We keep getting asked by piano teachers and music schools for a proper adjustable bench, one player wide. A small pupil and a tall adult use the same piano an hour apart, and the fixed benches suit neither. I want a wooden bench in satin black with a padded seat in imitation leather, something that looks right beside a piano. It's a mid-priced product: not the cheapest, not concert-hall money. Plan on 20,000 a year.

The seat should go down to 500 mm or lower and have at least 80 mm of travel. People stand up, set it and sit down again, so it has to stay put with no lock to forget. Right- and left-handed players should both be able to set it without tools, with no more than 30 N at the hand and in under a minute for the full range. It must carry a 130 kg person, including one who sits at one end or on a corner, and at full height it shouldn't rock more than 3 mm at the edge. With the seat down, I don't want to see the works from the side.

Padding at least 480 x 280 mm. Over everything it has to stay within 750 x 400 mm in plan, to suit our carton, and under 12 kg so that one person can carry it. It ships with the legs off, and the buyer should get them on with one ordinary spanner. It'll live in heated rooms, so expect the wood to dry out and move.

The designer's answer:

**1. What the brief comes down to**

A 130 kg player weighs 1,275 N. I design for 1,500 N, to allow for sitting down hard. Three cases matter:
- in the middle, 750 N on each end of the lift;
- over one end, 1,500 N on that end;
- on a corner, the same with about 100 mm of offset towards the front.

Adjustment is done with the seat empty, so the hand lifts only about 60 N.

**2. Ninety millimetres of lift in a shallow box**

The aprons are 60 mm deep and the seat frame 50 mm. With the seat down, there are 104 mm between the aprons' lower edge and the underside of the cushion. Everything must fold into that.

- *Upright screws* need 80 mm of stroke, about 20 mm of nut and 10 mm of bearing: 110 mm. They would hang out below, and they need a chain to keep them in step.
- *A level screw with folding links* lies along the seat and stays shallow. I choose this.

One rod has a right-hand thread at one end and a left-hand thread at the other. Turning it drives two nuts outward equally, and each nut pulls a 184 mm link steeper. The nuts travel 69.5 mm for 90 mm of lift, which is 23.2 turns at 3 mm a turn. The rod runs right through, with a 60 mm knob at each end for either hand.

**3. Keeping the player's weight off the screw**

If the links held the seat up through the screw alone, 750 N at each nut would act 197 mm from the end plate. That is 148 N m on a 12.5 mm thread root (192 mm³), or 770 MPa.

So each link gets a pair of stays, half its length. They run from its middle to the upper plate, anchored on the screw's axis straight above the link's lower pivot. The weight goes through the stays, and the seat rises plumb.

The stays push the upper plate outward while the link pushes its nut inward, with equal force. At the bottom the link stands at 19.7 degrees, so the force is 1,500 / tan 19.7° = 4.2 kN for a load over one end. A thrust nut outside each upper plate closes it in the rod. The rod is weakest at that nut's M12 x 1.25 thread: 4,200 N / 92 mm² = 46 MPa. The mitred wooden frame is left out of this path.

The same force bends the upper plate between its clevis and the thrust washer. In 3 mm sheet I estimate 400 MPa in the skin at the edge of the bearing hole, which would yield. So the upper plates are 6 mm thick, with the outer 3 mm let into the short rails to stay clear of the scissors. A 3 mm plate shares the bending about evenly with the clevis. Even if the 6 mm plate takes it all, that makes 2 x 400 x (3 / 6)² = 200 MPa, against 355.

Each link is two flat strips, 25 x 3 mm, in S355. The worst bending is 215 MPa at the middle hole, plus 39 MPa of compression, against a yield of 355.

**4. Staying where it is set**

Tr16 x 3 has a lead angle of atan(3 / (π x 14.5)) = 3.8 degrees. Greased steel at a friction coefficient of 0.15 has a friction angle near 8.5 degrees, so the thread locks itself at every height.

**5. Keeping the seat level from front to back**

Telescopic posts with 80 mm of stroke and 40 mm of overlap need 120 mm, which is again too tall. A scissor across each end folds to 59 mm between pivots and opens to 149. Its arms are 212 mm between pivots. The rivets at two arm ends turn in round holes in the plates; those at the other two slide in level slots.

With the load on a corner, the couple is 1,500 N x 100 mm, and half of it bends each arm at its middle: 75 N m / 302 mm³ = 248 MPa in the flat arm.

At the bottom the frame lands on rubber buffers on the legs. At the top the sliding rivets meet the ends of their slots.

**6. Legs that come off**

Each lower plate's ends are bent into brackets across the corners. One M10 nut pulls a leg along the diagonal against two apron ends. The leg's inner corner is cut away to leave 2.1 mm to the bracket, so the pull lands on the aprons. A spring washer follows the wood as it dries, though with far less than the full pull. At 8 N m the bolt pulls about 4 kN.

Glued legs would be stiffer but wouldn't ship flat.

**7. Seat and cushion**

The frame is 560 x 340 mm, mitred, with two dowels in each corner. A 12 mm plywood board carries 23 mm of foam and a 1 mm cover, and lies in an 8 mm rebate with 1 mm of room all round. Four steel angles only hold it down. Six 10 mm vents let the foam breathe.

The short rails are notched from below, so that the finished frame drops over the screw. Their inner faces are cut back 3 mm for the upper plates.

**8. How each family is made at 20,000 a year**

- *Legs, aprons, rails:* beech, sawn from planed stock, routed where they need shaping, drilled and lacquered. Aprons and rails each start from one section, and the rails' mitres stay bare for glue.
- *Knobs:* turned beech, with a neck thick enough for a cross pin.
- *Plates, clevises, cranked arms, seat brackets:* progressive dies. The lower plates and clevises are 3 mm S355, bent at 6 mm inside radius. The flat upper plates are 6 mm S355; their screw holes are drilled, being narrower than the sheet is thick. Clevises are MIG-welded to the flat faces, then the plates are zinc-plated.
- *Flat arms, links, stays:* blanked and pierced at one stroke.
- *Lead screw:* two 308 mm halves, turned and friction-welded. They need no timing, as the thrust nuts level the seat.
- *Travelling nuts:* turned, then drilled and threaded crosswise.
- *Rivets:* cold-headed in soft steel, upset at assembly.
- *Seat board:* routed and drilled plywood. *Foam:* moulded. *Cover:* cut flat, stretched and stapled. *Cloth, felt pads, buffers:* die-cut.
- *Bought:* hanger bolts, nuts, washers, screws, clevis pins, split pins, spring pins, dowels, staples and printed warning labels.

**9. Order of assembly**

1. Weld the clevises to their plates and the screw halves into one rod.
2. Run the nuts on to equal distances from the middle, and rivet the link strips round them.
3. Rivet the stays to the upper plates, and the scissors to both plates.
4. Slide each end over the screw and rivet its stays to the link. Stick the warning label on the short apron, screw the apron on and fit the link's clevis pin.
5. Screw on the long aprons.
6. Drop the glued seat frame over the screw and screw it to the upper plates.
7. Fit the washers and run up the thrust nuts until the seat is level. Pin on the knobs.
8. Fix the cushion with its brackets.
9. Bolt on the legs.

**10. Check against the brief**

| Target | Verdict |
|---|---|
| Lowest seat 500 mm or less | Met: 486 mm |
| Travel at least 80 mm | Met: 90 mm |
| Stays set, no lock | Met by calculation: 3.8 against 8.5 degrees |
| Either hand, no tools | Met: a knob at each end |
| At most 30 N at the hand | Met by calculation at the bottom, the worst place: about 0.5 N m / 30 mm = 17 N. Threads take 0.27 N m, thrust washers the rest |
| Full range under a minute | Met: 23.2 turns, 46 s at half a turn a second |
| 130 kg anywhere | To be tested. The highest stress worked out is 215 + 39 = 254 MPa, in the links at 1,500 N over one end, against a yield of 355 |
| Rock at most 3 mm | To be tested; estimated at 1.4 mm, but without a sum: rivet play, bending of the arms and give at the legs must first be added up |
| Works hidden with the seat down | Not fully met: the steel ends above the aprons' lower edge, but can show through the 2 mm shadow gap between frame and aprons, which needs a dark lip behind it |
| Padding 480 x 280 mm | Met: 532 x 312 mm over the cover |
| Within 750 x 400 mm | Met: 652 x 340 mm |
| Under 12 kg | Met by estimate: about 10.8 kg |
| Legs on with one spanner | Met: one M10 nut each, 16 mm across flats |
| Wood drying in heated rooms | Not shown: the cushion has its 1 mm of room, but the pull left on the legs and the hold of the mitres must be worked out, then tried in dry air |
| Mid price | Not costed: parts, tooling and assembly must be priced before release |

Weak spots:
- The 200 MPa at the edge of the upper plate's bearing hole rests on an estimate, so the first bench gets a proof load of 1,500 N over one end.
- If the board sags far enough to press on the seat brackets, they may bend. The proof load must look at them and at the lower plates too. Each lower plate takes 1,500 N x 24 mm = 36 N m from its clevis; how hard that pulls on its apron screws has to be calculated first.
- With the seat raised, there is a gap of 92 mm between frame and aprons. The scissors show, fingers can reach them, and the greased thread is open to dust. At half a turn a second the gap closes by at most 1.5 mm / tan 19.7° = 4.2 mm a second, and it stops with the hand, but scissors and frame can still crush a finger. Small pupils use the bench, so a label on top of each short apron, in sight whenever the seat is up, tells whoever turns the knob to keep all hands out of the gap. A label doesn't stop a small hand, so the hazard stays open: the gap needs a guard, such as a folding skirt, which isn't in the model yet.

design.py (build123d, millimetres) builds the pieces and their assembly, and ends with product, the parts list, where each made piece names the folder of its shop programs. Its other words: bodies: what moves as one, the first standing still; joins: how the copies of a body hold; joints: a tree, each at 0 in the pose drawn; stops: copies that meet at the end of a range; loops: pins that close a linkage; order: each copy with the way it comes from, and how far; show: about six seconds of the product at work; carries: the load of its use; yearly: how many are made in a year; spec: the ratings, loads, sizes and flows of such a product.

FILE: design.py
"""Height-adjustable piano bench, drawn with its seat at the lowest."""
from math import asin, cos, degrees, radians, sin, sqrt, tan

from build123d import *


# Seat frame and base
LENGTH, DEPTH = 560, 340
RAIL_T, RAIL_H, RAIL_ROUND = 28, 50, 10
RIM, REBATE_H = 13, 8  # depth of the cushion's rebate
OVERHANG = 6
LEG, FOOT, LEG_H, TAPER_H, TAPER_BLEND, LEG_EASE = 40, 30, 403, 300, 1000, 2
APRON_T, APRON_H, EASE = 18, 60, 1.5
RELIEF, RELIEF_H = 14, 60  # cut-away inner corner of a leg
PAD, PAD_T = 26, 2  # felt under each leg
BUFFER_D, BUFFER_T, BUFFER_INSET = 16, 2, 12  # rubber on each leg
LABEL_L, LABEL_W, LABEL_T = 200, 14, 0.2  # warning on top of each short apron
DOWEL_D, DOWEL_L, DOWEL_INSET, DOWEL_ZS = 8, 30, 9, (11, 31)  # two in each mitre
INNER_X, INNER_Y = LENGTH / 2 - RAIL_T, DEPTH / 2 - RAIL_T  # inner faces of rails and aprons
LEG_X, LEG_Y = (LENGTH - LEG) / 2 - OVERHANG, (DEPTH - LEG) / 2 - OVERHANG
BASE_Z = PAD_T + LEG_H
RAIL_Z = BASE_Z + BUFFER_T
APRON_Z = BASE_Z - APRON_H
LONG_APRON, SHORT_APRON = 2 * LEG_X - LEG, 2 * LEG_Y - LEG

# Cushion
BOARD_L, BOARD_W, BOARD_T, BOARD_R = 530, 310, 12, 4
VENT_D, VENTS = 10, [(x, y) for x in (-150, 0, 150) for y in (-60, 60)]  # the foam breathes through board and dust cloth
FOAM_H, SHOULDER, SHOULDER_STEPS = 23, 60, (0, 22, 37, 49, 60, 70, 80, 90)  # the padding rises as a quarter ellipse
COVER_T, WRAP = 1, 30  # the cover's turn under the board
CLOTH_L, CLOTH_W, CLOTH_T = 498, 282, 0.5
COVER_ROW, CLOTH_ROW, STAPLE_SINK = (19, 24, 21, 11), (25, 120, 4, 2), 0.45  # staples: inset, pitch, number along a long and a short side
BRACKET_W, BRACKET_LEG, BRACKET_T, BRACKET_HOLE, BRACKET_X = 16, 20, 1.5, 12, 154
BOARD_Z = RAIL_Z + RAIL_H - REBATE_H + COVER_T
BRACKET_Z = BOARD_Z - COVER_T - CLOTH_T

# Knobs and lead screw
KNOB_D, KNOB_L, KNOB_FRONT_R, KNOB_BACK_R = 60, 49, 11, 14
NECK_D, NECK_L, NECK_R, NECK_IN = 24, 15, 3, 3  # the neck reaches into the rail's notch
KNOB_BORE_D, KNOB_BORE, KNOB_PIN, KNOB_PIN_D = 10, 31, 10, 3  # a pin right through the neck, for torque only
KNOB_X, SCREW_Z = LENGTH / 2 - NECK_IN, RAIL_Z + 13
NOTCH = 26
SCREW_D, LEAD, ROOT_D, NUT_BORE, NUT_ROOT_D, FLANK, GROOVE = 16, 3, 12.5, 13, 16.5, 15, 1.03  # Tr16 x 3 to ISO 2904, 7H/7e
SCREW_L = KNOB_X + KNOB_BORE  # two halves, butt-welded into one rod, as the lathe takes 500
RUN_OUT_D, RUN_OUT, RUN_OUT_X, THREAD_END = ROOT_D - 0.2, 5, 35, 145
SHAFT_D, SHAFT_PITCH, TIP_D, CHAMFER = 12, 1.25, KNOB_BORE_D - 0.05, 0.5  # M12 x 1.25 for the thrust nut
NUT_D, NUT_L, NUT_MOUTH, MOUTH_ANGLE, TRUNNION_L = 25, 21.6, 17, 30, 4.5
# The stays push each upper plate outward against a thrust nut, so the screw ties the lift and the load leaves it no end float.
# The two nuts are run up once the frame is on, and level the seat
WASHER_M12, END_FLOAT = (13, 24, 2.5), 0.02
LET_IN = 3  # the upper plates are thicker than the other sheet by this much, and reach as far into the short rails
THRUST_NUT_X = INNER_X + LET_IN + 2 * WASHER_M12[2] + END_FLOAT

# Rivets
PIVOT_D, SHANK_D, PLAY, SIDE_PLAY = 8, 6, 0.1, 0.4
HEAD_D, HEAD_H, UPSET_D, UPSET_H, RIVET_EDGE = 12, 2, 9.5, 2.2, 0.5
PIVOT_HOLE, PIN_HOLE, SHANK_HOLE = PIVOT_D + PLAY, PIVOT_D + 0.2, SHANK_D + 0.2

# Plates, with x up, y along the short side and z into the bench
SHEET, BEND_R = 3, 6
LOWER_H, LOWER_Z, CORNER, TAB = 50, APRON_Z + 26, 25, 54
UPPER_H, UPPER_L, UPPER_T, UPPER_Z, PLATE_R = 40, 254, SHEET + LET_IN, RAIL_Z + 20, 4
DIP_W, DIP_H = 20, 14  # in the lower plate's top edge, for the scissor's middle rivet
CLEVIS_REACH, CLEVIS_R, LOWER_CLEVIS_H, UPPER_CLEVIS_H, CLEVIS_BORE = 24, 10, 24, 36, SHAFT_D + 1
BEARING_D, STUD_HOLE, SCREW_HOLE, PILOT_D, PILOT_DEPTH, DEEP_PILOT = SHAFT_D + 0.2, 11, 4.5, 3, 14, 23
LOWER_SCREWS = [(x, side * y) for side in (1, -1) for x, y in ((-10, 23), (16, 104))]
UPPER_SCREWS = [(x, side * y) for side in (1, -1) for x, y in ((-1, 30), (6, 118))]
TAB_SCREWS = [(x, z) for x in (-13, 13) for z in (49, 70)]
KNEE = CORNER + SHEET / 2 * tan(radians(45 / 2))  # of the sheet's middle, at each bend of a leg bracket
LOWER_PATH = [(INNER_Y - KNEE, SHEET / 2), (INNER_Y - SHEET / 2, KNEE), (INNER_Y - SHEET / 2, CORNER + TAB)]

# Linkage
STROKE = 90
LINK_L, LINK_W, LINK_TIE = 184, 25, 140
STAY_L, STAY_W, ARM_L, ARM_W, ARM_RISE = LINK_L / 2, 20, 212, 25, 59
CRANK_AT, CRANK_ANGLE, CRANK_R = 64, 15, 6
LINK_Y = (NUT_L + SIDE_PLAY) / 2  # inner face of a link strip
LAYER = SHEET + SIDE_PLAY  # stays and clevis ears lie further out by this much each
LINK_X, LINK_Z = INNER_X - CLEVIS_REACH, APRON_Z + 13
LINK_ANGLE = degrees(asin((SCREW_Z - LINK_Z) / LINK_L))
NUT_X = LINK_X - LINK_L * cos(radians(LINK_ANGLE))
NUT_TRAVEL = LINK_X - NUT_X - sqrt(LINK_L**2 - (SCREW_Z - LINK_Z + STROKE) ** 2)
ARM_TOP = RAIL_Z + 12
ARM_LOW, ARM_FACE = ARM_TOP - ARM_RISE, LAYER
ARM_ANGLE = degrees(asin(ARM_RISE / ARM_L))
ARM_Y = ARM_L / 2 * cos(radians(ARM_ANGLE))
SLOT_IN, SLOT_OUT = ARM_Y - sqrt(ARM_L**2 - (ARM_RISE + STROKE) ** 2) - PLAY / 2, -ARM_Y - 1  # the slots' inner ends are the top stop
THREAD_START = RUN_OUT_X + RUN_OUT / 2
THREAD_TURNS = int((THREAD_END - THREAD_START) / LEAD) + 2
NUT_PHASE = (THREAD_START + LEAD / 2 - NUT_X) % LEAD  # a nut's groove faces the screw's ridge

# Fasteners
STUD_D, STUD_L, STUD_OUT, STUD_PILOT = 10, 60, 24, 7.5  # hanger bolt M10 x 60, for an ISO 4032 nut
WASHER_M10, SPRING_WASHER_T, WASHER_M6 = (10.5, 20, 2), 2.2, (6.4, 12, 1.6)
LINK_PIN_L, SPLIT_PIN_AT = 40, 36.5  # clevis pin ISO 2341 B 8 x 40

# Holes in the wood, which follow the steel
RELIEF_AT = (LEG - RELIEF) / sqrt(2)  # from the leg's axis
STUD_SEAT = Rot(0, 0, 45) * Plane((-RELIEF_AT, 0, LOWER_Z - PAD_T), (0, 0, -1), (-1, 0, 0)).location
LONG_APRON_PILOTS = [(side * (INNER_X - z), LOWER_Z - APRON_Z + x) for side in (1, -1) for x, z in TAB_SCREWS]
SHORT_APRON_PILOTS = [(y, LOWER_Z - APRON_Z + x) for x, y in LOWER_SCREWS]
LONG_RAIL_PILOTS = [(x, BRACKET_Z - BRACKET_HOLE - RAIL_Z) for x in (-BRACKET_X, BRACKET_X)]
SHORT_RAIL_PILOTS = [(y, UPPER_Z - RAIL_Z + x) for x, y in UPPER_SCREWS]
RECESS_W, RECESS_DEPTH, RECESSES = 18, 3.5, [(SLOT_OUT - 4, SLOT_IN + 4), (ARM_Y - 4, ARM_Y + 4)]  # for the rivet heads behind the plates
RAIL_RECESS_H = ARM_TOP - RAIL_Z + HEAD_D / 2 + 1.5
BOARD_PILOTS = [(x, y) for y in (BRACKET_HOLE - INNER_Y, INNER_Y - BRACKET_HOLE) for x in (-BRACKET_X, BRACKET_X)]

UP = (Align.CENTER, Align.CENTER, Align.MIN)
DOWN = (Align.CENTER, Align.CENTER, Align.MAX)


def make_leg():
    """Square at the top and tapered on its two inner faces, which look to -x and -y."""
    with BuildPart() as leg:
        for plane, mode in ((Plane.XZ, Mode.ADD), (Plane.YZ, Mode.INTERSECT)):
            with BuildSketch(plane) as side:
                Polygon((LEG / 2 - FOOT, 0), (LEG / 2, 0), (LEG / 2, LEG_H), (-LEG / 2, LEG_H), (-LEG / 2, TAPER_H), align=None)
                fillet(side.vertices().group_by(Axis.Y)[1], TAPER_BLEND)
            extrude(amount=LEG, both=True, mode=mode)
        fillet(leg.edges().filter_by(lambda edge: edge.bounding_box().size.Z > 1), LEG_EASE)
        with Locations(STUD_SEAT):
            with Locations((LOWER_Z - BASE_Z + RELIEF_H, 0)):
                Box(2 * RELIEF_H, LEG, LEG, align=(Align.MAX, Align.CENTER, Align.MIN), mode=Mode.SUBTRACT)
            Cylinder(STUD_PILOT / 2, STUD_L - STUD_OUT + 2, align=DOWN, mode=Mode.SUBTRACT)
    return leg.part


def apron(length, pilots):
    """Along x, with its inner face on y = 0."""
    with BuildPart() as board:
        with BuildSketch(Plane.YZ):
            RectangleRounded(APRON_T, APRON_H, EASE, align=(Align.MAX, Align.MIN))
        extrude(amount=length / 2, both=True)
        with BuildSketch(Plane.XZ), Locations(pilots):
            Circle(PILOT_D / 2)
        extrude(amount=PILOT_DEPTH, mode=Mode.SUBTRACT)
    return board.part


def make_long_apron():
    return apron(LONG_APRON, LONG_APRON_PILOTS)


def recesses(y):
    with BuildSketch(mode=Mode.PRIVATE) as shape:
        for start, end in RECESSES:
            SlotCenterPoint(((start + end) / 2, y), (end, y), RECESS_W)
    return shape.sketch


def make_short_apron():
    with BuildPart() as board:
        add(apron(SHORT_APRON, SHORT_APRON_PILOTS))
        with BuildSketch(Plane.XZ):
            add(recesses(ARM_LOW - APRON_Z))
        extrude(amount=RECESS_DEPTH, mode=Mode.SUBTRACT)
    return board.part


def dowel_seats(length, side):
    """Places on a rail's mitre, with z pointing out of it."""
    return [Plane((side * (length / 2 - RAIL_T + DOWEL_INSET), -DOWEL_INSET, z), z_dir=(side, 1, 0)).location for z in DOWEL_ZS]


def rail(length, pilots, depth):
    """Along x, with its inner face on y = 0; mitred at both ends."""
    with BuildPart() as bar:
        with BuildSketch(Plane.YZ) as profile:
            Rectangle(RAIL_T, RAIL_H, align=(Align.MAX, Align.MIN))
            fillet(profile.vertices().group_by(Axis.Y)[-1].sort_by(Axis.X)[0], RAIL_ROUND)
            fillet(profile.vertices().group_by(Axis.Y)[0], EASE)
            with Locations((0, RAIL_H)):
                Rectangle(RAIL_T - RIM, REBATE_H, align=Align.MAX, mode=Mode.SUBTRACT)
        extrude(amount=length / 2, both=True)
        for side in (1, -1):
            split(bisect_by=Plane(dowel_seats(length, side)[0]), keep=Keep.BOTTOM)
            with Locations(dowel_seats(length, side)):
                Cylinder(DOWEL_D / 2, DOWEL_L / 2 + 1, align=DOWN, mode=Mode.SUBTRACT)
        with BuildSketch(Plane.XZ), Locations(pilots):
            Circle(PILOT_D / 2)
        extrude(amount=depth, mode=Mode.SUBTRACT)
    return bar.part


def make_long_rail():
    return rail(LENGTH, LONG_RAIL_PILOTS, PILOT_DEPTH)


def make_short_rail():
    with BuildPart() as bar:
        add(rail(DEPTH, SHORT_RAIL_PILOTS, DEEP_PILOT))
        Box(NOTCH, 2 * RAIL_T, SCREW_Z - RAIL_Z + NOTCH / 2, align=UP, mode=Mode.SUBTRACT)
        Box(UPPER_L + 2, 2 * LET_IN, RAIL_H, align=UP, mode=Mode.SUBTRACT)
        extrude(recesses(RECESS_W / 2 - RECESS_DEPTH - LET_IN), amount=RAIL_RECESS_H, mode=Mode.SUBTRACT)
    return bar.part


def make_seat_board():
    with BuildPart() as board:
        with BuildSketch():
            RectangleRounded(BOARD_L, BOARD_W, BOARD_R)
            with Locations(BOARD_PILOTS):
                Circle(PILOT_D / 2, mode=Mode.SUBTRACT)
            with Locations(VENTS):
                Circle(VENT_D / 2, mode=Mode.SUBTRACT)
        extrude(amount=BOARD_T)
    return board.part


def make_foam(skin=0):
    """The padding, standing on the board; with a skin, the outside of its cover."""
    with BuildPart() as foam:
        for angle in SHOULDER_STEPS:
            inset = SHOULDER - (SHOULDER + skin) * cos(radians(angle))
            with BuildSketch(Plane.XY.offset((FOAM_H + skin) * sin(radians(angle)))):
                RectangleRounded(BOARD_L - 2 * inset, BOARD_W - 2 * inset, BOARD_R + skin + (inset + skin) / 2)
        loft()
    return foam.part


def make_cover():
    """Drawn over the foam, down the board's edges and turned in under it; without the pleats under its corners"""
    with BuildPart() as cover:
        add(make_foam(COVER_T))
        with BuildSketch():
            RectangleRounded(BOARD_L + 2 * COVER_T, BOARD_W + 2 * COVER_T, BOARD_R + COVER_T)
        extrude(amount=-BOARD_T - COVER_T)
        add(make_foam(), mode=Mode.SUBTRACT)
        with BuildSketch():
            RectangleRounded(BOARD_L, BOARD_W, BOARD_R)
        extrude(amount=-BOARD_T, mode=Mode.SUBTRACT)
        with BuildSketch(Plane.XY.offset(-BOARD_T)):
            RectangleRounded(BOARD_L - 2 * WRAP, BOARD_W - 2 * WRAP, BOARD_R)
        extrude(amount=-COVER_T, mode=Mode.SUBTRACT)
    return cover.part


def make_dust_cloth():
    with BuildPart() as cloth:
        with BuildSketch():
            RectangleRounded(CLOTH_L, CLOTH_W, BOARD_R)
        extrude(amount=CLOTH_T)
    return cloth.part


def make_foot_pad():
    with BuildPart() as pad:
        with BuildSketch():
            RectangleRounded(PAD, PAD, LEG_EASE)
        extrude(amount=PAD_T)
    return pad.part


def make_buffer():
    with BuildPart() as buffer:
        Cylinder(BUFFER_D / 2, BUFFER_T, align=UP)
    return buffer.part


def make_knob():
    with BuildPart() as knob:
        with BuildSketch(Plane.XZ) as profile:
            Rectangle(NECK_D / 2, KNOB_L, align=Align.MIN)
            with Locations((0, NECK_L)):
                Rectangle(KNOB_D / 2, KNOB_L - NECK_L, align=Align.MIN)
            fillet(profile.vertices().group_by(Axis.X)[1].sort_by(Axis.Y)[-1], NECK_R)
            fillet(profile.vertices().group_by(Axis.X)[-1].sort_by(Axis.Y)[0], KNOB_BACK_R)
            fillet(profile.vertices().group_by(Axis.X)[-1].sort_by(Axis.Y)[-1], KNOB_FRONT_R)
        revolve(axis=Axis.Z)
        Cylinder(KNOB_BORE_D / 2, KNOB_BORE, align=UP, mode=Mode.SUBTRACT)
        with Locations(Plane.YZ), Locations((0, KNOB_PIN)):
            Hole(KNOB_PIN_D / 2)
    return knob.part


def thread_groove(root_d, open_d, start, turns, left):
    """A trapezoidal groove along z, turn by turn; it crosses +x at the start."""
    mouth = GROOVE + abs(open_d - root_d) * tan(radians(FLANK))
    with BuildPart(mode=Mode.PRIVATE) as turn:
        with BuildSketch(Plane.XZ) as section:
            with BuildLine():
                Polyline((root_d / 2, -GROOVE / 2), (open_d / 2, -mouth / 2), (open_d / 2, mouth / 2), (root_d / 2, GROOVE / 2), close=True)
            make_face()
        with BuildLine():
            Helix(LEAD, LEAD, root_d / 2, lefthand=left)
        sweep(is_frenet=True)
    return [turn.part.moved(Location((0, 0, start + k * LEAD))) for k in range(turns)]


def screw_half(left):
    """Along z from the middle of the bench: plain bar, run-out, lead thread, shaft with the thrust nut's thread, tip for the knob."""
    outer, root, shaft, tip = SCREW_D / 2, RUN_OUT_D / 2, SHAFT_D / 2, TIP_D / 2
    with BuildPart() as screw:
        with BuildSketch(Plane.XZ):
            with BuildLine():
                Polyline((0, 0), (outer, 0), (outer, RUN_OUT_X), (root, RUN_OUT_X), (root, RUN_OUT_X + RUN_OUT), (outer, RUN_OUT_X + RUN_OUT),
                         (outer, THREAD_END), (shaft, THREAD_END + outer - shaft), (shaft, KNOB_X - CHAMFER - shaft + tip), (tip, KNOB_X - CHAMFER),
                         (tip, SCREW_L - CHAMFER), (tip - CHAMFER, SCREW_L), (0, SCREW_L), close=True)
            make_face()
        revolve(axis=Axis.Z)
        add(thread_groove(ROOT_D, SCREW_D + 1, THREAD_START, THREAD_TURNS, left), mode=Mode.SUBTRACT)
        with Locations(Plane.YZ), Locations((0, KNOB_X + KNOB_PIN)):
            Cylinder(KNOB_PIN_D / 2, SCREW_D, mode=Mode.SUBTRACT)
    return screw.part


def make_right_hand_screw():
    return screw_half(left=False)


def make_left_hand_screw():
    return screw_half(left=True)


def barrel_nut(left):
    """Barrel and trunnions along y, thread along z; the screw enters at the countersunk mouth."""
    with BuildPart() as nut:
        with Locations(Plane.XZ):
            Cylinder(NUT_D / 2, NUT_L)
            Cylinder(PIVOT_D / 2, NUT_L + 2 * TRUNNION_L)
        chamfer([face.outer_wire().edge() for face in nut.faces().filter_by(Axis.Y)], CHAMFER)
        with Locations(Plane.YX), Locations((0, 0, NUT_D / 2)):
            CounterSinkHole(NUT_BORE / 2, NUT_MOUTH / 2, counter_sink_angle=2 * MOUTH_ANGLE)
        add(thread_groove(NUT_ROOT_D, NUT_BORE - 1, NUT_PHASE - 6 * LEAD, 12, left), mode=Mode.SUBTRACT)
    return nut.part


def make_right_hand_nut():
    return barrel_nut(left=False)


def make_left_hand_nut():
    return barrel_nut(left=True)


def bent(path, width, thickness, radius):
    """A band of sheet, its width along x, whose middle follows the (y, z) path."""
    with BuildPart(mode=Mode.PRIVATE) as band:
        with BuildSketch(Plane.YZ):
            with BuildLine():
                FilletPolyline(*path, radius=radius + thickness / 2)
            trace(line_width=thickness)
        extrude(amount=width / 2, both=True)
    return band.part


def pivots(x):
    """The scissor's pivot hole and slot at that height of a plate."""
    with BuildSketch(mode=Mode.PRIVATE) as shape:
        with Locations((x, ARM_Y)):
            Circle(PIVOT_HOLE / 2)
        with Locations((x, (SLOT_IN + SLOT_OUT) / 2)):
            SlotCenterToCenter(SLOT_IN - SLOT_OUT, PIVOT_HOLE, rotation=90)
    return shape.sketch


# Clevises: height, inner face of an ear, the pivot's place below the middle, its hole
LOWER_CLEVIS = (LOWER_CLEVIS_H, LINK_Y + LAYER, 0, PIN_HOLE)
UPPER_CLEVIS = (UPPER_CLEVIS_H, LINK_Y + 2 * LAYER, UPPER_CLEVIS_H / 2 - CLEVIS_R, SHANK_HOLE)
EAR_HOLE = CLEVIS_REACH - SHEET
EAR_TIP = EAR_HOLE + CLEVIS_R + 1


def clevis_path(inner):
    y = inner + SHEET / 2
    return [(-y, EAR_TIP), (-y, SHEET / 2), (y, SHEET / 2), (y, EAR_TIP)]


def clevis(height, inner, drop, diameter):
    """A U that stands on a plate's face, in the plate's axes."""
    with BuildPart() as fork:
        add(bent(clevis_path(inner), height, SHEET, BEND_R))
        fillet(fork.edges().filter_by(Axis.Y).group_by(Axis.Z)[-1], CLEVIS_R)
        with Locations(Plane.XZ), Locations((-drop, EAR_HOLE)):
            Hole(diameter / 2)
    return fork.part


def make_lower_clevis():
    return clevis(*LOWER_CLEVIS)


def make_upper_clevis():
    with BuildPart() as fork:
        add(clevis(*UPPER_CLEVIS))
        with Locations((-UPPER_CLEVIS[2], 0)):
            Hole(CLEVIS_BORE / 2)
    return fork.part


def stud_place(side):
    """On the outside of a lower plate's slanted bracket, with z pointing into the bench."""
    return Plane((0, side * (INNER_Y - CORNER / 2), CORNER / 2), (1, 0, 0), (0, -side, 1)).location


def make_lower_plate():
    with BuildPart() as plate:
        add(bent([(-y, z) for y, z in LOWER_PATH[::-1]] + LOWER_PATH, LOWER_H, SHEET, BEND_R))
        fillet(plate.edges().filter_by(Axis.Y).group_by(Axis.Z)[-1], PLATE_R)
        with BuildSketch():
            add(pivots(ARM_LOW - LOWER_Z))
            with Locations(LOWER_SCREWS):
                Circle(SCREW_HOLE / 2)
            with Locations((LOWER_H / 2, 0)):
                SlotOverall(2 * DIP_H, DIP_W)
        extrude(amount=SHEET, mode=Mode.SUBTRACT)
        with Locations(stud_place(1), stud_place(-1)):
            Cylinder(STUD_HOLE / 2, 4 * SHEET, mode=Mode.SUBTRACT)
        with Locations(Plane.XZ), Locations(TAB_SCREWS):
            Hole(SCREW_HOLE / 2)
    return plate.part


def make_upper_plate():
    with BuildPart() as plate:
        with BuildSketch():
            RectangleRounded(UPPER_H, UPPER_L, PLATE_R)
            with Locations(UPPER_SCREWS):
                Circle(SCREW_HOLE / 2, mode=Mode.SUBTRACT)
            with Locations((SCREW_Z - UPPER_Z, 0)):
                Circle(BEARING_D / 2, mode=Mode.SUBTRACT)
            add(pivots(ARM_TOP - UPPER_Z), mode=Mode.SUBTRACT)
        extrude(amount=UPPER_T)
    return plate.part


ARM_HALF = [(CRANK_AT, SHEET / 2), (CRANK_AT + LAYER / tan(radians(CRANK_ANGLE)), LAYER + SHEET / 2), ((ARM_L + ARM_W) / 2, LAYER + SHEET / 2)]
ARM_PATH = [(-y, z) for y, z in ARM_HALF[::-1]] + ARM_HALF

LINK_HOLES = [(0, PIVOT_HOLE), (STAY_L, PIVOT_HOLE), (LINK_TIE, SHANK_HOLE), (LINK_L, PIVOT_HOLE)]  # place, diameter
STAY_HOLES = [(0, PIVOT_HOLE), (STAY_L, PIVOT_HOLE)]
FLAT_ARM_HOLES = [(-ARM_L / 2, SHANK_HOLE), (0, PIVOT_HOLE), (ARM_L / 2, SHANK_HOLE)]
CRANKED_ARM_HOLES = [(y, SHANK_HOLE) for y, _ in FLAT_ARM_HOLES]


def strip(width, holes, thickness=SHEET):
    first, last = holes[0][0], holes[-1][0]
    with BuildPart(mode=Mode.PRIVATE) as bar:
        with BuildSketch():
            SlotCenterPoint((0, (first + last) / 2), (0, last), width)
            for y, diameter in holes:
                with Locations((0, y)):
                    Circle(diameter / 2, mode=Mode.SUBTRACT)
        extrude(amount=thickness)
    return bar.part


def make_link_strip():
    return strip(LINK_W, LINK_HOLES)


def make_stay():
    return strip(STAY_W, STAY_HOLES)


def make_flat_arm():
    return strip(ARM_W, FLAT_ARM_HOLES)

def make_cranked_arm():
    with BuildPart() as arm:
        add(bent(ARM_PATH, ARM_W, SHEET, CRANK_R))
        add(strip(ARM_W, CRANKED_ARM_HOLES, ARM_W), mode=Mode.INTERSECT)
    return arm.part


BRACKET_PATH = [(BRACKET_LEG, BRACKET_T / 2), (BRACKET_T / 2, BRACKET_T / 2), (BRACKET_T / 2, BRACKET_LEG)]


def make_seat_bracket():
    with BuildPart() as bracket:
        add(bent(BRACKET_PATH, BRACKET_W, BRACKET_T, BRACKET_T))
        fillet(bracket.edges().filter_by(Axis.Z).group_by(Axis.Y)[-1] + bracket.edges().filter_by(Axis.Y).group_by(Axis.Z)[-1], PLATE_R)
        with Locations(Plane.XY, Plane.XZ), Locations((0, BRACKET_HOLE)):
            Hole(SCREW_HOLE / 2)
    return bracket.part


# Rivets as set, as (diameter, length) of each step along z
HEAD, UPSET = (HEAD_D, HEAD_H), (UPSET_D, UPSET_H)
PIVOT_RIVET = [HEAD, (PIVOT_D, LAYER + SIDE_PLAY), (SHANK_D, SHEET), UPSET]
LONG_PIVOT_RIVET = [HEAD, (PIVOT_D, LAYER + SIDE_PLAY + LET_IN), (SHANK_D, SHEET), UPSET]  # through an upper plate
SPACER_RIVET = [UPSET, (SHANK_D, SHEET), (PIVOT_D, 2 * LINK_Y), (SHANK_D, SHEET), UPSET]
STAY_GRIP = 2 * (LINK_Y + 2 * LAYER)
STAY_RIVET = [HEAD, (PIVOT_D, STAY_GRIP), (SHANK_D, WASHER_M6[2]), UPSET]


def rivet(steps):
    """z = 0 is the underside of its first head."""
    with BuildPart() as pin:
        z = -steps[0][1]
        for diameter, length in steps:
            with Locations((0, 0, z)):
                Cylinder(diameter / 2, length, align=UP)
            z += length
        rims = pin.edges().filter_by(GeomType.CIRCLE).group_by(Axis.Z)
        chamfer(rims[0] + rims[-1], RIVET_EDGE)
    return pin.part


def make_pivot_rivet():
    return rivet(PIVOT_RIVET)


def make_long_pivot_rivet():
    return rivet(LONG_PIVOT_RIVET)


def make_spacer_rivet():
    return rivet(SPACER_RIVET)


def make_stay_rivet():
    return rivet(STAY_RIVET)


# Bought parts, to their catalogue sizes

def make_washer(bore, outside, thickness):
    with BuildPart() as washer:
        Cylinder(outside / 2, thickness, align=UP)
        Hole(bore / 2)
    return washer.part


def make_spring_washer():
    with BuildPart() as washer:
        add(make_washer(11.1, 18.1, SPRING_WASHER_T))
        with Locations(Location((9, 0, SPRING_WASHER_T / 2), (30, 0, 0))):
            Box(9, 0.5, 9, mode=Mode.SUBTRACT)
    return washer.part


def make_hex_nut(thread, flats, height):
    with BuildPart() as nut:
        with BuildSketch():
            RegularPolygon(flats / 2, 6, major_radius=False)
            Circle(thread / 2, mode=Mode.SUBTRACT)
        extrude(amount=height)
    return nut.part


def make_thrust_nut():
    with BuildPart() as nut:
        add(make_hex_nut(SHAFT_D, 18, 10.8))
        add(make_washer(SHAFT_D, 16.9, 14.4))
        chamfer(nut.faces().sort_by(Axis.Z)[-1].outer_wire().edges(), 1.2)
    return nut.part


def make_link_pin():
    with BuildPart() as pin:
        Cylinder(7, 3, align=UP)
        Cylinder(PIVOT_D / 2, LINK_PIN_L, align=DOWN)
        rims = pin.edges().filter_by(GeomType.CIRCLE).group_by(Axis.Z)
        chamfer(rims[0] + rims[-1], 1)
        with Locations(Plane.XZ), Locations((0, -SPLIT_PIN_AT)):
            Hole(1)
    return pin.part


def make_split_pin():
    """Through the link pin along z, its legs bent apart."""
    with BuildPart() as pin:
        Cylinder(0.875, PIVOT_D + 2)
        with Locations(Plane.XZ.shift_origin((0, 0, PIVOT_D / 2 + 2))):
            Cylinder(1.75, 1.75)
            Hole(0.875)
        with Locations(*[Location((0, 0, -PIVOT_D / 2 - 0.6), (0, angle, 0)) for angle in (60, -60)]):
            Box(0.8, 1.5, 7, align=DOWN)
    return pin.part


def make_leg_stud():
    """M10 above z = 0, wood thread below."""
    with BuildPart() as stud:
        with Locations((0, 0, STUD_OUT)):
            Cylinder(STUD_D / 2, STUD_L, align=DOWN)
        chamfer(stud.edges().sort_by(Axis.Z)[0], 8, 4, reference=stud.faces().filter_by(GeomType.CYLINDER)[0])
        chamfer(stud.edges().sort_by(Axis.Z)[-1], 0.9)
    return stud.part


def make_pan_screw(length):
    with BuildPart() as screw:
        with BuildSketch(Plane.XZ):
            with BuildLine():
                Polyline((0, -length), (0.4, -length), (2.1, 3.4 - length), (2.1, 0), (4, 0), (4, 2), (2.6, 3.5), (0, 3.5), close=True)
            make_face()
        revolve(axis=Axis.Z)
        with Locations((0, 0, 3.5)):
            for turn in (0, 90):
                Box(4.4, 1, 4, rotation=(0, 0, turn), mode=Mode.SUBTRACT)
    return screw.part


def make_spring_pin(diameter, length):
    with BuildPart() as pin:
        Cylinder(diameter / 2, length, align=DOWN)
        chamfer(pin.edges().filter_by(GeomType.CIRCLE), diameter / 10)
        Hole(0.3 * diameter)
        Box(diameter / 8, diameter, length, align=(Align.CENTER, Align.MAX, Align.MAX), mode=Mode.SUBTRACT)
    return pin.part


def make_dowel():
    with BuildPart() as dowel:
        Cylinder(DOWEL_D / 2, DOWEL_L)
        chamfer(dowel.edges().filter_by(GeomType.CIRCLE), 1)
        with PolarLocations(DOWEL_D / 2, 12, 15):
            Hole(0.4)
    return dowel.part


def make_staple():
    with BuildPart() as staple:
        with BuildSketch(Plane.XZ):
            with Locations((0, 0.65)):
                Rectangle(12.8, 8, align=(Align.CENTER, Align.MAX))
            Rectangle(11.5, 8, align=(Align.CENTER, Align.MAX), mode=Mode.SUBTRACT)
        extrude(amount=0.475, both=True)
    return staple.part


def make_warning_label():
    with BuildPart() as label:
        Box(LABEL_L, LABEL_W, LABEL_T, align=UP)
    return label.part


# Places. The left end of the lift is the right end turned half round.
ENDS = [Rot(0, 0, 0), Rot(0, 0, 180)]
LONG_SIDES = [end * Pos(0, -INNER_Y, 0) for end in ENDS]
SHORT_SIDES = [end * Pos(INNER_X, 0, 0) * Rot(0, 0, 90) for end in ENDS]
LEGS = [end * Pos(LEG_X, side * LEG_Y, PAD_T) * Rot(0, 0, 45 * side - 45) for end in ENDS for side in (1, -1)]
WALL = Plane((INNER_X, 0, 0), (0, 0, 1), (-1, 0, 0)).location
LOWERS = [end * WALL * Pos(LOWER_Z, 0) for end in ENDS]
UPPERS = [end * WALL * Pos(UPPER_Z, 0, -LET_IN) for end in ENDS]
STUDS = [plate * stud_place(side) * Pos(0, 0, SHEET) for plate in LOWERS for side in (1, -1)]
AXES = [end * Plane((0, 0, SCREW_Z), (0, 0, 1), (1, 0, 0)).location for end in ENDS]
FLAT_ARM = WALL * Pos(ARM_LOW + ARM_RISE / 2, 0, ARM_FACE) * Rot(0, 0, ARM_ANGLE)
CRANKED_ARM = FLAT_ARM * Rot(0, 0, -2 * ARM_ANGLE) * Pos(0, 0, SHEET + LAYER) * Rot(0, 180, 0)
LINK = Pos(LINK_X, 0, LINK_Z) * Rot(0, LINK_ANGLE - 90, 0) * Rot(90, 0, 0)  # y along the link, z across it
STAY = LINK * Pos(0, STAY_L) * Rot(0, 0, 2 * LINK_ANGLE - 180)
PAIR = [Rot(0, 0, 0), Rot(0, 180, 0)]
LOWER_FORK, UPPER_FORK = WALL * Pos(LINK_Z, 0, SHEET), WALL * Pos(SCREW_Z + UPPER_CLEVIS[2], 0, SHEET)
LINK_PIN = LINK * Pos(0, 0, LINK_Y + LAYER + SHEET)
PIVOT_RIVETS = [
    *[FLAT_ARM * Pos(0, y, -LAYER - SIDE_PLAY) for y in (ARM_L / 2, -ARM_L / 2)],
    *[CRANKED_ARM * Rot(0, 180, 0) * Pos(0, y, -3 * LAYER) for y in (ARM_L / 2, -ARM_L / 2)],
    FLAT_ARM * Pos(0, 0, -SIDE_PLAY),
    *[STAY * side * Pos(0, STAY_L, LINK_Y + SHEET) for side in PAIR],
]
PLATE_SCREWS = [  # the wood that each goes into, and its place
    *[("apron", Pos(LOWER_Z + x, y, SHEET)) for x, y in LOWER_SCREWS],
    *[(tab, Pos(LOWER_Z + x, side * (INNER_Y - SHEET), z) * Rot(side * 90, 0, 0)) for tab, side in (("pivot side", 1), ("slot side", -1)) for x, z in TAB_SCREWS],
]
BRACKETS = [side * Pos(x, 0, BRACKET_Z) * Rot(0, 180, 0) for side in LONG_SIDES for x in (-BRACKET_X, BRACKET_X)]


def staple_row(inset, pitch, long, short):
    """All round the board's underside."""
    half = [*[Pos((k - (long - 1) / 2) * pitch, BOARD_W / 2 - inset) for k in range(long)],
            *[Pos(BOARD_L / 2 - inset, (k - (short - 1) / 2) * pitch) * Rot(0, 0, 90) for k in range(short)]]
    return [end * at * Rot(180, 0, 0) for end in ENDS for at in half]


COVER_STAPLES, CLOTH_STAPLES = staple_row(*COVER_ROW), staple_row(*CLOTH_ROW)

if __name__ == "__main__":
    leg, pad, buffer, stud, leg_nut = make_leg(), make_foot_pad(), make_buffer(), make_leg_stud(), make_hex_nut(STUD_D, 16, 8.4)
    long_apron, short_apron, long_rail, short_rail = make_long_apron(), make_short_apron(), make_long_rail(), make_short_rail()
    lower, upper, flat_arm, cranked_arm = make_lower_plate(), make_upper_plate(), make_flat_arm(), make_cranked_arm()
    link_strip, stay, bracket, knob = make_link_strip(), make_stay(), make_seat_bracket(), make_knob()
    pivot_rivet, spacer_rivet, stay_rivet = make_pivot_rivet(), make_spacer_rivet(), make_stay_rivet()
    dowel, staple, rail_screw, plate_screw, bracket_screw = make_dowel(), make_staple(), make_pan_screw(25), make_pan_screw(16), make_pan_screw(13)
    assembly = Compound(children=[
        *[at * leg for at in LEGS],  # Leg
        *[at * Pos((LEG - FOOT) / 2, (LEG - FOOT) / 2, -PAD_T) * pad for at in LEGS],  # Foot pad
        *[at * Pos(LEG / 2 - BUFFER_INSET, LEG / 2 - BUFFER_INSET, LEG_H) * buffer for at in LEGS],  # Buffer
        *[at * STUD_SEAT * stud for at in LEGS],  # Leg stud
        *[at * make_washer(*WASHER_M10) for at in STUDS],  # Leg washer
        *[at * Pos(0, 0, WASHER_M10[2]) * make_spring_washer() for at in STUDS],  # Spring washer
        *[at * Pos(0, 0, WASHER_M10[2] + SPRING_WASHER_T) * leg_nut for at in STUDS],  # Leg nut
        *[at * Pos(0, 0, APRON_Z) * long_apron for at in LONG_SIDES],  # Long apron
        *[at * Pos(0, 0, APRON_Z) * short_apron for at in SHORT_SIDES],  # Short apron
        *[at * Pos(0, -APRON_T / 2, BASE_Z) * make_warning_label() for at in SHORT_SIDES],  # Warning label
        *[at * Pos(0, 0, RAIL_Z) * long_rail for at in LONG_SIDES],  # Long rail
        *[at * Pos(0, 0, RAIL_Z) * short_rail for at in SHORT_SIDES],  # Short rail
        *[at * Pos(0, 0, RAIL_Z) * seat * dowel for at in LONG_SIDES for side in (1, -1) for seat in dowel_seats(LENGTH, side)],  # Dowel
        Pos(0, 0, BOARD_Z) * make_seat_board(),  # Seat board-1
        Pos(0, 0, BOARD_Z + BOARD_T) * make_foam(),  # Foam-1
        Pos(0, 0, BOARD_Z + BOARD_T) * make_cover(),  # Cover-1
        Pos(0, 0, BRACKET_Z) * make_dust_cloth(),  # Dust cloth-1
        *[Pos(0, 0, BOARD_Z - COVER_T + STAPLE_SINK) * at * staple for at in COVER_STAPLES],  # Staple
        *[Pos(0, 0, BRACKET_Z) * at * staple for at in CLOTH_STAPLES],  # Staple
        *[at * bracket for at in BRACKETS],  # Seat bracket
        *[at * Pos(0, BRACKET_T, BRACKET_HOLE) * Rot(-90, 0, 0) * bracket_screw for at in BRACKETS],  # Bracket screw
        *[at * Pos(0, BRACKET_HOLE, BRACKET_T) * bracket_screw for at in BRACKETS],  # Bracket screw
        *[at * lower for at in LOWERS],  # Lower plate
        *[at * upper for at in UPPERS],  # Upper plate
        *[end * LOWER_FORK * make_lower_clevis() for end in ENDS],  # Lower clevis
        *[end * UPPER_FORK * make_upper_clevis() for end in ENDS],  # Upper clevis
        *[at * Pos(x, y, UPPER_T) * rail_screw for at in UPPERS for x, y in UPPER_SCREWS],  # Rail screw
        *[end * WALL * at * plate_screw for end in ENDS for _, at in PLATE_SCREWS],  # Plate screw
        *[end * FLAT_ARM * flat_arm for end in ENDS],  # Flat arm
        *[end * CRANKED_ARM * cranked_arm for end in ENDS],  # Cranked arm
        *[end * LINK * side * Pos(0, 0, LINK_Y) * link_strip for end in ENDS for side in PAIR],  # Link strip
        *[end * STAY * side * Pos(0, 0, LINK_Y + LAYER) * stay for end in ENDS for side in PAIR],  # Stay
        *[end * at * pivot_rivet for end in ENDS for at in PIVOT_RIVETS[:1] + PIVOT_RIVETS[3:]],  # Pivot rivet
        *[end * at * Pos(0, 0, -LET_IN) * make_long_pivot_rivet() for end in ENDS for at in PIVOT_RIVETS[1:3]],  # Long pivot rivet
        *[end * LINK * Pos(0, LINK_TIE, -LINK_Y - SHEET) * spacer_rivet for end in ENDS],  # Spacer rivet
        *[end * STAY * Pos(0, 0, -STAY_GRIP / 2) * stay_rivet for end in ENDS],  # Stay rivet
        *[end * STAY * Pos(0, 0, STAY_GRIP / 2) * make_washer(*WASHER_M6) for end in ENDS],  # Rivet washer
        *[end * LINK_PIN * make_link_pin() for end in ENDS],  # Link pin
        *[end * LINK_PIN * Pos(0, 0, -SPLIT_PIN_AT) * Rot(-90, 0, 0) * make_split_pin() for end in ENDS],  # Split pin
        AXES[0] * make_right_hand_screw(),  # Right-hand screw-1
        AXES[1] * make_left_hand_screw(),  # Left-hand screw-1
        AXES[0] * Pos(0, 0, NUT_X) * make_right_hand_nut(),  # Right-hand nut-1
        AXES[1] * Pos(0, 0, NUT_X) * make_left_hand_nut(),  # Left-hand nut-1
        *[at * Pos(0, 0, INNER_X + LET_IN) * make_washer(*WASHER_M12) for at in AXES],  # Thrust washer
        *[at * Pos(0, 0, THRUST_NUT_X - WASHER_M12[2]) * make_washer(*WASHER_M12) for at in AXES],  # Nut washer
        *[at * Pos(0, 0, THRUST_NUT_X) * make_thrust_nut() for at in AXES],  # Thrust nut
        *[at * Pos(0, 0, KNOB_X) * knob for at in AXES],  # Knob
        *[at * Pos(NECK_D / 2, 0, KNOB_X + KNOB_PIN) * Rot(0, 90, 0) * make_spring_pin(KNOB_PIN_D, NECK_D) for at in AXES],  # Knob pin
    ])

LACQUER, ZINC = "#34343a paint", "zinc steel"
MADE = {
    ("beech", LACQUER): ["Leg", "Long apron", "Short apron", "Long rail", "Short rail", "Knob"],
    ("plywood", "plywood"): ["Seat board"],
    ("foam", "foam"): ["Foam"],
    ("leather", "#3c3c42 leather"): ["Cover"],  # imitation leather of PVC-coated cloth
    ("fabric", "black fabric"): ["Dust cloth"],
    ("felt", "dark grey felt"): ["Foot pad"],
    ("rubber", "black rubber"): ["Buffer"],
    ("structural steel S355", ZINC): ["Lower plate", "Upper plate", "Lower clevis", "Upper clevis", "Flat arm", "Cranked arm", "Link strip", "Stay"],
    ("steel DC01", ZINC): ["Seat bracket"],
    ("cold-heading steel C10C", ZINC): ["Pivot rivet", "Long pivot rivet", "Spacer rivet", "Stay rivet"],
    ("structural steel S355", "blackened steel"): ["Right-hand screw", "Left-hand screw"],
    ("free-cutting steel 11SMnPb30", "blackened steel"): ["Right-hand nut", "Left-hand nut"],
}
SET = ["Pivot rivet", "Long pivot rivet", "Spacer rivet", "Stay rivet"]
pieces = {name: {"folder": name.lower().replace(" ", "_").replace("-", "_"), "material": material, "finish": finish, "set": name in SET}
          for (material, finish), names in MADE.items() for name in names}
pieces |= {
    "Leg stud": {"bought": "hanger bolt M10 x 60, zinc steel", "material": ZINC, "finish": ZINC, "grams": 22.1,
                 "threads": [{"male": True, "d": STUD_D, "pitch": 1.5, "from": [0, 0, 0], "to": [0, 0, STUD_OUT]},
                             {"male": True, "d": STUD_D, "pitch": -4.5, "from": [0, 0, 0], "to": [0, 0, STUD_OUT - STUD_L]}]},
    "Leg washer": {"bought": "ISO7089 M10"},
    "Spring washer": {"bought": "spring lock washer M10, DIN 127 B, 10.2 x 18.1 x 2.2", "material": ZINC, "finish": ZINC, "grams": 2.6},
    "Leg nut": {"bought": "ISO4032 M10"},
    "Dowel": {"bought": "wood dowel 8 x 30, beech, fluted", "material": "beech", "finish": "beech", "grams": 1},
    "Staple": {"bought": "staple 80/8, crown 12.8 x leg 8, upholstery", "material": ZINC, "finish": ZINC, "grams": 0.13},
    "Warning label": {"bought": "self-adhesive label 200 x 14 x 0.2, black polyester, printed in yellow: Keep all hands out of the gap while the knob turns",
                      "material": "black plastic", "finish": "black plastic", "grams": 0.8},
    "Rail screw": {"bought": "TAPPING 4.2x25"},
    "Plate screw": {"bought": "TAPPING 4.2x16"},
    "Bracket screw": {"bought": "TAPPING 4.2x13"},
    "Rivet washer": {"bought": "ISO7089 M6"},
    "Link pin": {"bought": "clevis pin ISO2341 B 8 x 40, 2 mm cross hole, zinc-plated", "material": "free-cutting steel", "finish": ZINC, "grams": 19.2},
    "Split pin": {"bought": "opened split pin ISO1234 2 x 16, in 8 mm pin, zinc-plated steel", "material": "mild steel", "finish": ZINC, "grams": 0.4, "flexible": True},
    "Thrust washer": {"bought": "NYLON M12", "finish": "black plastic"},
    "Nut washer": {"bought": "ISO7089 M12"},
    "Thrust nut": {"bought": "ISO10511 M12x1.25"},
    "Knob pin": {"bought": "slotted spring pin ISO 8752 3 x 24, heavy duty, 6.32 kN", "material": "spring steel", "finish": "oiled spring steel", "grams": 0.8},
}


def copies(name, *numbers):
    return [f"{name}-{n}" for n in numbers]


def series(name, first, last):
    return copies(name, *range(first, last + 1))


def plate_screws(end, into):
    return [f"Plate screw-{n}" for n, (wood, _) in enumerate(PLATE_SCREWS, 1 + (end - 1) * len(PLATE_SCREWS)) if wood == into]


def put(names, way, travel):
    return {"put": names, "from": way, "travel": travel}


def where(place):
    return list(place.position)


RIGHT, LEFT, BACK, FRONT, UPWARD, BELOW = [1, 0, 0], [-1, 0, 0], [0, 1, 0], [0, -1, 0], [0, 0, 1], [0, 0, -1]
CENTRE, KNOB_TURN, STAPLES = [0, 0, SCREW_Z], 360 * NUT_TRAVEL / LEAD, len(COVER_STAPLES + CLOTH_STAPLES)
bodies = {
    "base": ["Long apron-1"],
    "seat": [*series("Long rail", 1, 2), *series("Short rail", 1, 2), *series("Dowel", 1, 8), "Seat board-1", "Foam-1", "Cover-1", "Dust cloth-1",
             *series("Staple", 1, STAPLES), *series("Seat bracket", 1, 4), *series("Bracket screw", 1, 8), *series("Upper plate", 1, 2),
             *series("Upper clevis", 1, 2), *series("Rail screw", 1, 8), *series("Thrust washer", 1, 2)],
    "screw": ["Right-hand screw-1", "Left-hand screw-1", *series("Nut washer", 1, 2), *series("Thrust nut", 1, 2), *series("Knob", 1, 2), *series("Knob pin", 1, 2)],
}
joints = [
    {"name": "lift", "type": "slide", "on": "base", "moves": "seat", "at": CENTRE, "axis": UPWARD, "range": [0, STROKE]},
    *[{"name": f"link {e}", "type": "hinge", "on": "base", "moves": f"link {e}", "at": where(end * LINK), "axis": BACK} for e, end in enumerate(ENDS, 1)],
    {"name": "fork", "type": "hinge", "on": "link 1", "moves": "nut 1", "at": [NUT_X, 0, SCREW_Z], "axis": BACK},
    # a lead angle of 3.8 degrees: the greased thread locks itself at any height
    {"name": "knob", "type": "screw", "on": "nut 1", "moves": "screw", "at": CENTRE, "axis": LEFT, "pitch": LEAD, "range": [0, KNOB_TURN]},
    {"name": "left thread", "type": "screw", "on": "screw", "moves": "nut 2", "at": CENTRE, "axis": RIGHT, "pitch": -LEAD, "range": [0, KNOB_TURN]},
]
loops = [{"between": ["seat", "screw"], "at": [INNER_X, 0, SCREW_Z], "axis": RIGHT}, {"between": ["link 2", "nut 2"], "at": [-NUT_X, 0, SCREW_Z], "axis": BACK}]
joins = [["Foam-1", "Seat board-1", "glue"], ["Right-hand screw-1", "Left-hand screw-1", "weld"]]  # a friction butt weld, its flash turned off; without the length that it burns off
order = [{"put": ["Right-hand screw-1"]}, put(["Left-hand screw-1"], LEFT, 20)]

# Each end of the lift: a scissor keeps the seat level; the stays, half as long as the forked link, make it rise plumb
for e, (end, hand, s) in enumerate(zip(ENDS, ("Right-hand", "Left-hand"), (1, -1)), 1):
    out, inward, back, front = [s, 0, 0], [-s, 0, 0], [0, s, 0], [0, -s, 0]
    flat, cranked, nut, screw = f"Flat arm-{e}", f"Cranked arm-{e}", f"{hand} nut-1", f"{hand} screw-1"
    lower, upper, spacer = f"Lower plate-{e}", f"Upper plate-{e}", f"Spacer rivet-{e}"
    lower_fork, upper_fork = f"Lower clevis-{e}", f"Upper clevis-{e}"
    rivets = [f"Pivot rivet-{5 * e - 4}", *series("Long pivot rivet", 2 * e - 1, 2 * e), *series("Pivot rivet", 5 * e - 3, 5 * e)]
    places = [where(end * place) for place in PIVOT_RIVETS]
    strips, stays = (copies(name, 2 * e - 1, 2 * e) for name in ("Link strip", "Stay"))
    bodies["seat"] += rivets[5:]
    bodies |= {f"flat arm {e}": [flat, *rivets[:2]], f"cranked arm {e}": [cranked, *rivets[2:5]], f"nut {e}": [nut],
               f"link {e}": [*strips, spacer, f"Stay rivet-{e}", f"Rivet washer-{e}"]}  # the stay rivet is free to turn in the link too
    joins += [[lower_fork, lower, "weld"], [upper_fork, upper, "weld"]]  # MIG welds fill the groove between plate and clevis along both bends
    joins += [[r, part, "stake"] for r, part in zip(rivets, (flat, flat, cranked, cranked, cranked, upper_fork, upper_fork))]
    joins += [[spacer, part, "stake"] for part in strips] + [[f"Stay rivet-{e}", f"Rivet washer-{e}", "stake"]]
    joins.append([f"Warning label-{e}", f"Short apron-{e}", "glue"])
    joins += [[f"Knob pin-{e}", part, "press"] for part in (f"Knob-{e}", screw)]  # a slotted pin grips by its own spring
    joints += [
        {"name": f"flat arm {e}", "type": "hinge", "on": "base", "moves": f"flat arm {e}", "at": places[0], "axis": out},
        {"name": f"cranked arm {e}", "type": "hinge", "on": "seat", "moves": f"cranked arm {e}", "at": places[2], "axis": out},
    ]
    loops += [
        {"between": [f"flat arm {e}", f"cranked arm {e}"], "at": places[4], "axis": out},
        {"between": ["seat", f"flat arm {e}"], "type": "slot", "at": places[1], "axis": out, "along": BACK},
        {"between": ["base", f"cranked arm {e}"], "type": "slot", "at": places[3], "axis": out, "along": BACK},
    ]
    for name, place in zip(stays, places[5:]):
        body = name.lower().replace("-", " ")
        bodies[body] = [name]
        joints.append({"name": body, "type": "hinge", "on": "seat", "moves": body, "at": place, "axis": back})
        loops.append({"between": [f"link {e}", body], "at": where(end * STAY), "axis": back})
    order += [
        {"put": [nut], "path": [[102 * s, 0, 0], [170 * s, 0, 0]], "lead": s * LEAD, "at": CENTRE},
        put(strips[:1], front, 15), put([spacer], back, 30), put(strips[1:], back, 15),
        {"group": f"end {e}", "steps": [
            {"put": [lower]}, put([lower_fork], inward, 20),
            {"group": f"scissor {e}", "steps": [{"put": [flat]}, put([cranked], inward, 20), put([rivets[4]], out, 20)]},
            put([f"@scissor {e}"], inward, 90), put([rivets[0], rivets[3]], out, 20),
            # the stays are riveted to the bare plate, both at one stroke, over a block between the heads
            {"group": f"top {e}", "steps": [{"put": [upper]}, put([upper_fork], inward, 20), put(stays, inward, 40),
                                            *[{"put": [r], "path": [[0, 13 * s * side, 0], [0, 0, 40]]} for r, side in zip(rivets[5:], (1, -1))]]},
            {"put": [f"@top {e}"], "path": [[s, 0, 0], [0, 0, 90]]}, put(rivets[1:3], out, 20)]},
        put([f"@end {e}"], out, 170), put([f"Rivet washer-{e}"], front, 15), put([f"Stay rivet-{e}"], back, 45),
        {"group": f"apron {e}", "steps": [{"put": [f"Short apron-{e}"]}, put([f"Warning label-{e}"], UPWARD, 10)]},
        put([f"@apron {e}"], out, 30), put(plate_screws(e, "apron"), inward, 45),
        put([f"Link pin-{e}"], front, 45), {"put": [f"Split pin-{e}"], "in_place": "opened"},
    ]

# The seat frame's corners
for n, (long, short) in enumerate([(1, 1), (1, 2), (2, 2), (2, 1)]):
    joins.append([f"Long rail-{long}", f"Short rail-{short}", "glue"])
    joins += [[d, r, "glue"] for d in copies("Dowel", 2 * n + 1, 2 * n + 2) for r in (f"Long rail-{long}", f"Short rail-{short}")]

# Long aprons, seat frame, thrust nuts, knobs and cushion
order += [
    put(["Long apron-2"], BACK, 30), put(plate_screws(1, "pivot side") + plate_screws(2, "slot side"), FRONT, 20),
    put(["Long apron-1"], FRONT, 30), put(plate_screws(1, "slot side") + plate_screws(2, "pivot side"), BACK, 20),
    {"group": "frame", "steps": [
        {"put": ["Long rail-1"]}, put(copies("Dowel", 1, 2), [1, 1, 0], 20), put(["Short rail-1"], [1, 1, 0], 30),
        put(copies("Dowel", 3, 4, 7, 8), [-1, 1, 0], 20),
        {"group": "half frame", "steps": [{"put": ["Long rail-2"]}, put(copies("Dowel", 5, 6), [-1, -1, 0], 20), put(["Short rail-2"], [-1, -1, 0], 30)]},
        put(["@half frame"], [-1, 1, 0], 40)]},
    put(["@frame"], UPWARD, 60), put(series("Rail screw", 1, 4), LEFT, 30), put(series("Rail screw", 5, 8), RIGHT, 30),
    *[put([f"{name}-{e}"], way, 60) for name in ("Thrust washer", "Nut washer", "Thrust nut", "Knob") for e, way in ((1, RIGHT), (2, LEFT))],
    put(series("Knob pin", 1, 2), UPWARD, 40),
    put(series("Seat bracket", 1, 4), UPWARD, 30), put(series("Bracket screw", 1, 2), BACK, 20), put(series("Bracket screw", 3, 4), FRONT, 20),
    {"group": "cushion", "steps": [{"put": ["Seat board-1"]}, put(["Foam-1"], UPWARD, 30), put(["Cover-1"], UPWARD, 50), put(series("Staple", 1, len(COVER_STAPLES)), BELOW, 15),
                                   put(["Dust cloth-1"], BELOW, 20), put(series("Staple", len(COVER_STAPLES) + 1, STAPLES), BELOW, 15)]},
    put(["@cushion"], UPWARD, 30), put(series("Bracket screw", 5, 8), BELOW, 20),
]

# The legs go on last
for n, (sx, sy) in enumerate([(1, 1), (1, -1), (-1, -1), (-1, 1)], 1):
    inward = [-sx, -sy, 0]
    joins += [[f"{name}-{n}", f"Leg-{n}", "glue"] for name in ("Foot pad", "Buffer")]
    order += [{"group": f"leg {n}", "steps": [{"put": [f"Leg-{n}"]}, put([f"Leg stud-{n}"], inward, 40), put([f"Foot pad-{n}"], BELOW, 10), put([f"Buffer-{n}"], UPWARD, 10)]},
              put([f"@leg {n}"], [sx, sy, 0], 70), *[put([f"{name}-{n}"], inward, 25) for name in ("Leg washer", "Spring washer", "Leg nut")]]

product = {
    "name": "Height-adjustable piano bench",
    "yearly": 20000,
    "pieces": pieces,
    "bodies": bodies,
    "joins": joins,
    "joints": joints,
    "loops": loops,
    "stops": [{"joint": "lift", "at": 0, "between": ["Short rail-1", "Buffer-1"]},
              {"joint": "lift", "at": STROKE, "between": ["Pivot rivet-2", "Lower plate-1"]}],
    "order": order,
    "carries": [{"on": ["Cover-1"], "newtons": 1500}],
    "spec": {"size": [650, DEPTH, 480], "grams": 10800, "work": [{"drive": "knob", "by": "hand", "out": "lift", "travel": STROKE, "newtons": 60}]},  # it is set with the seat empty
    "show": [{"move": {"knob": KNOB_TURN}, "seconds": 3.5, "steady": True}, {"move": {"knob": 0}, "seconds": 3, "steady": True}],
}
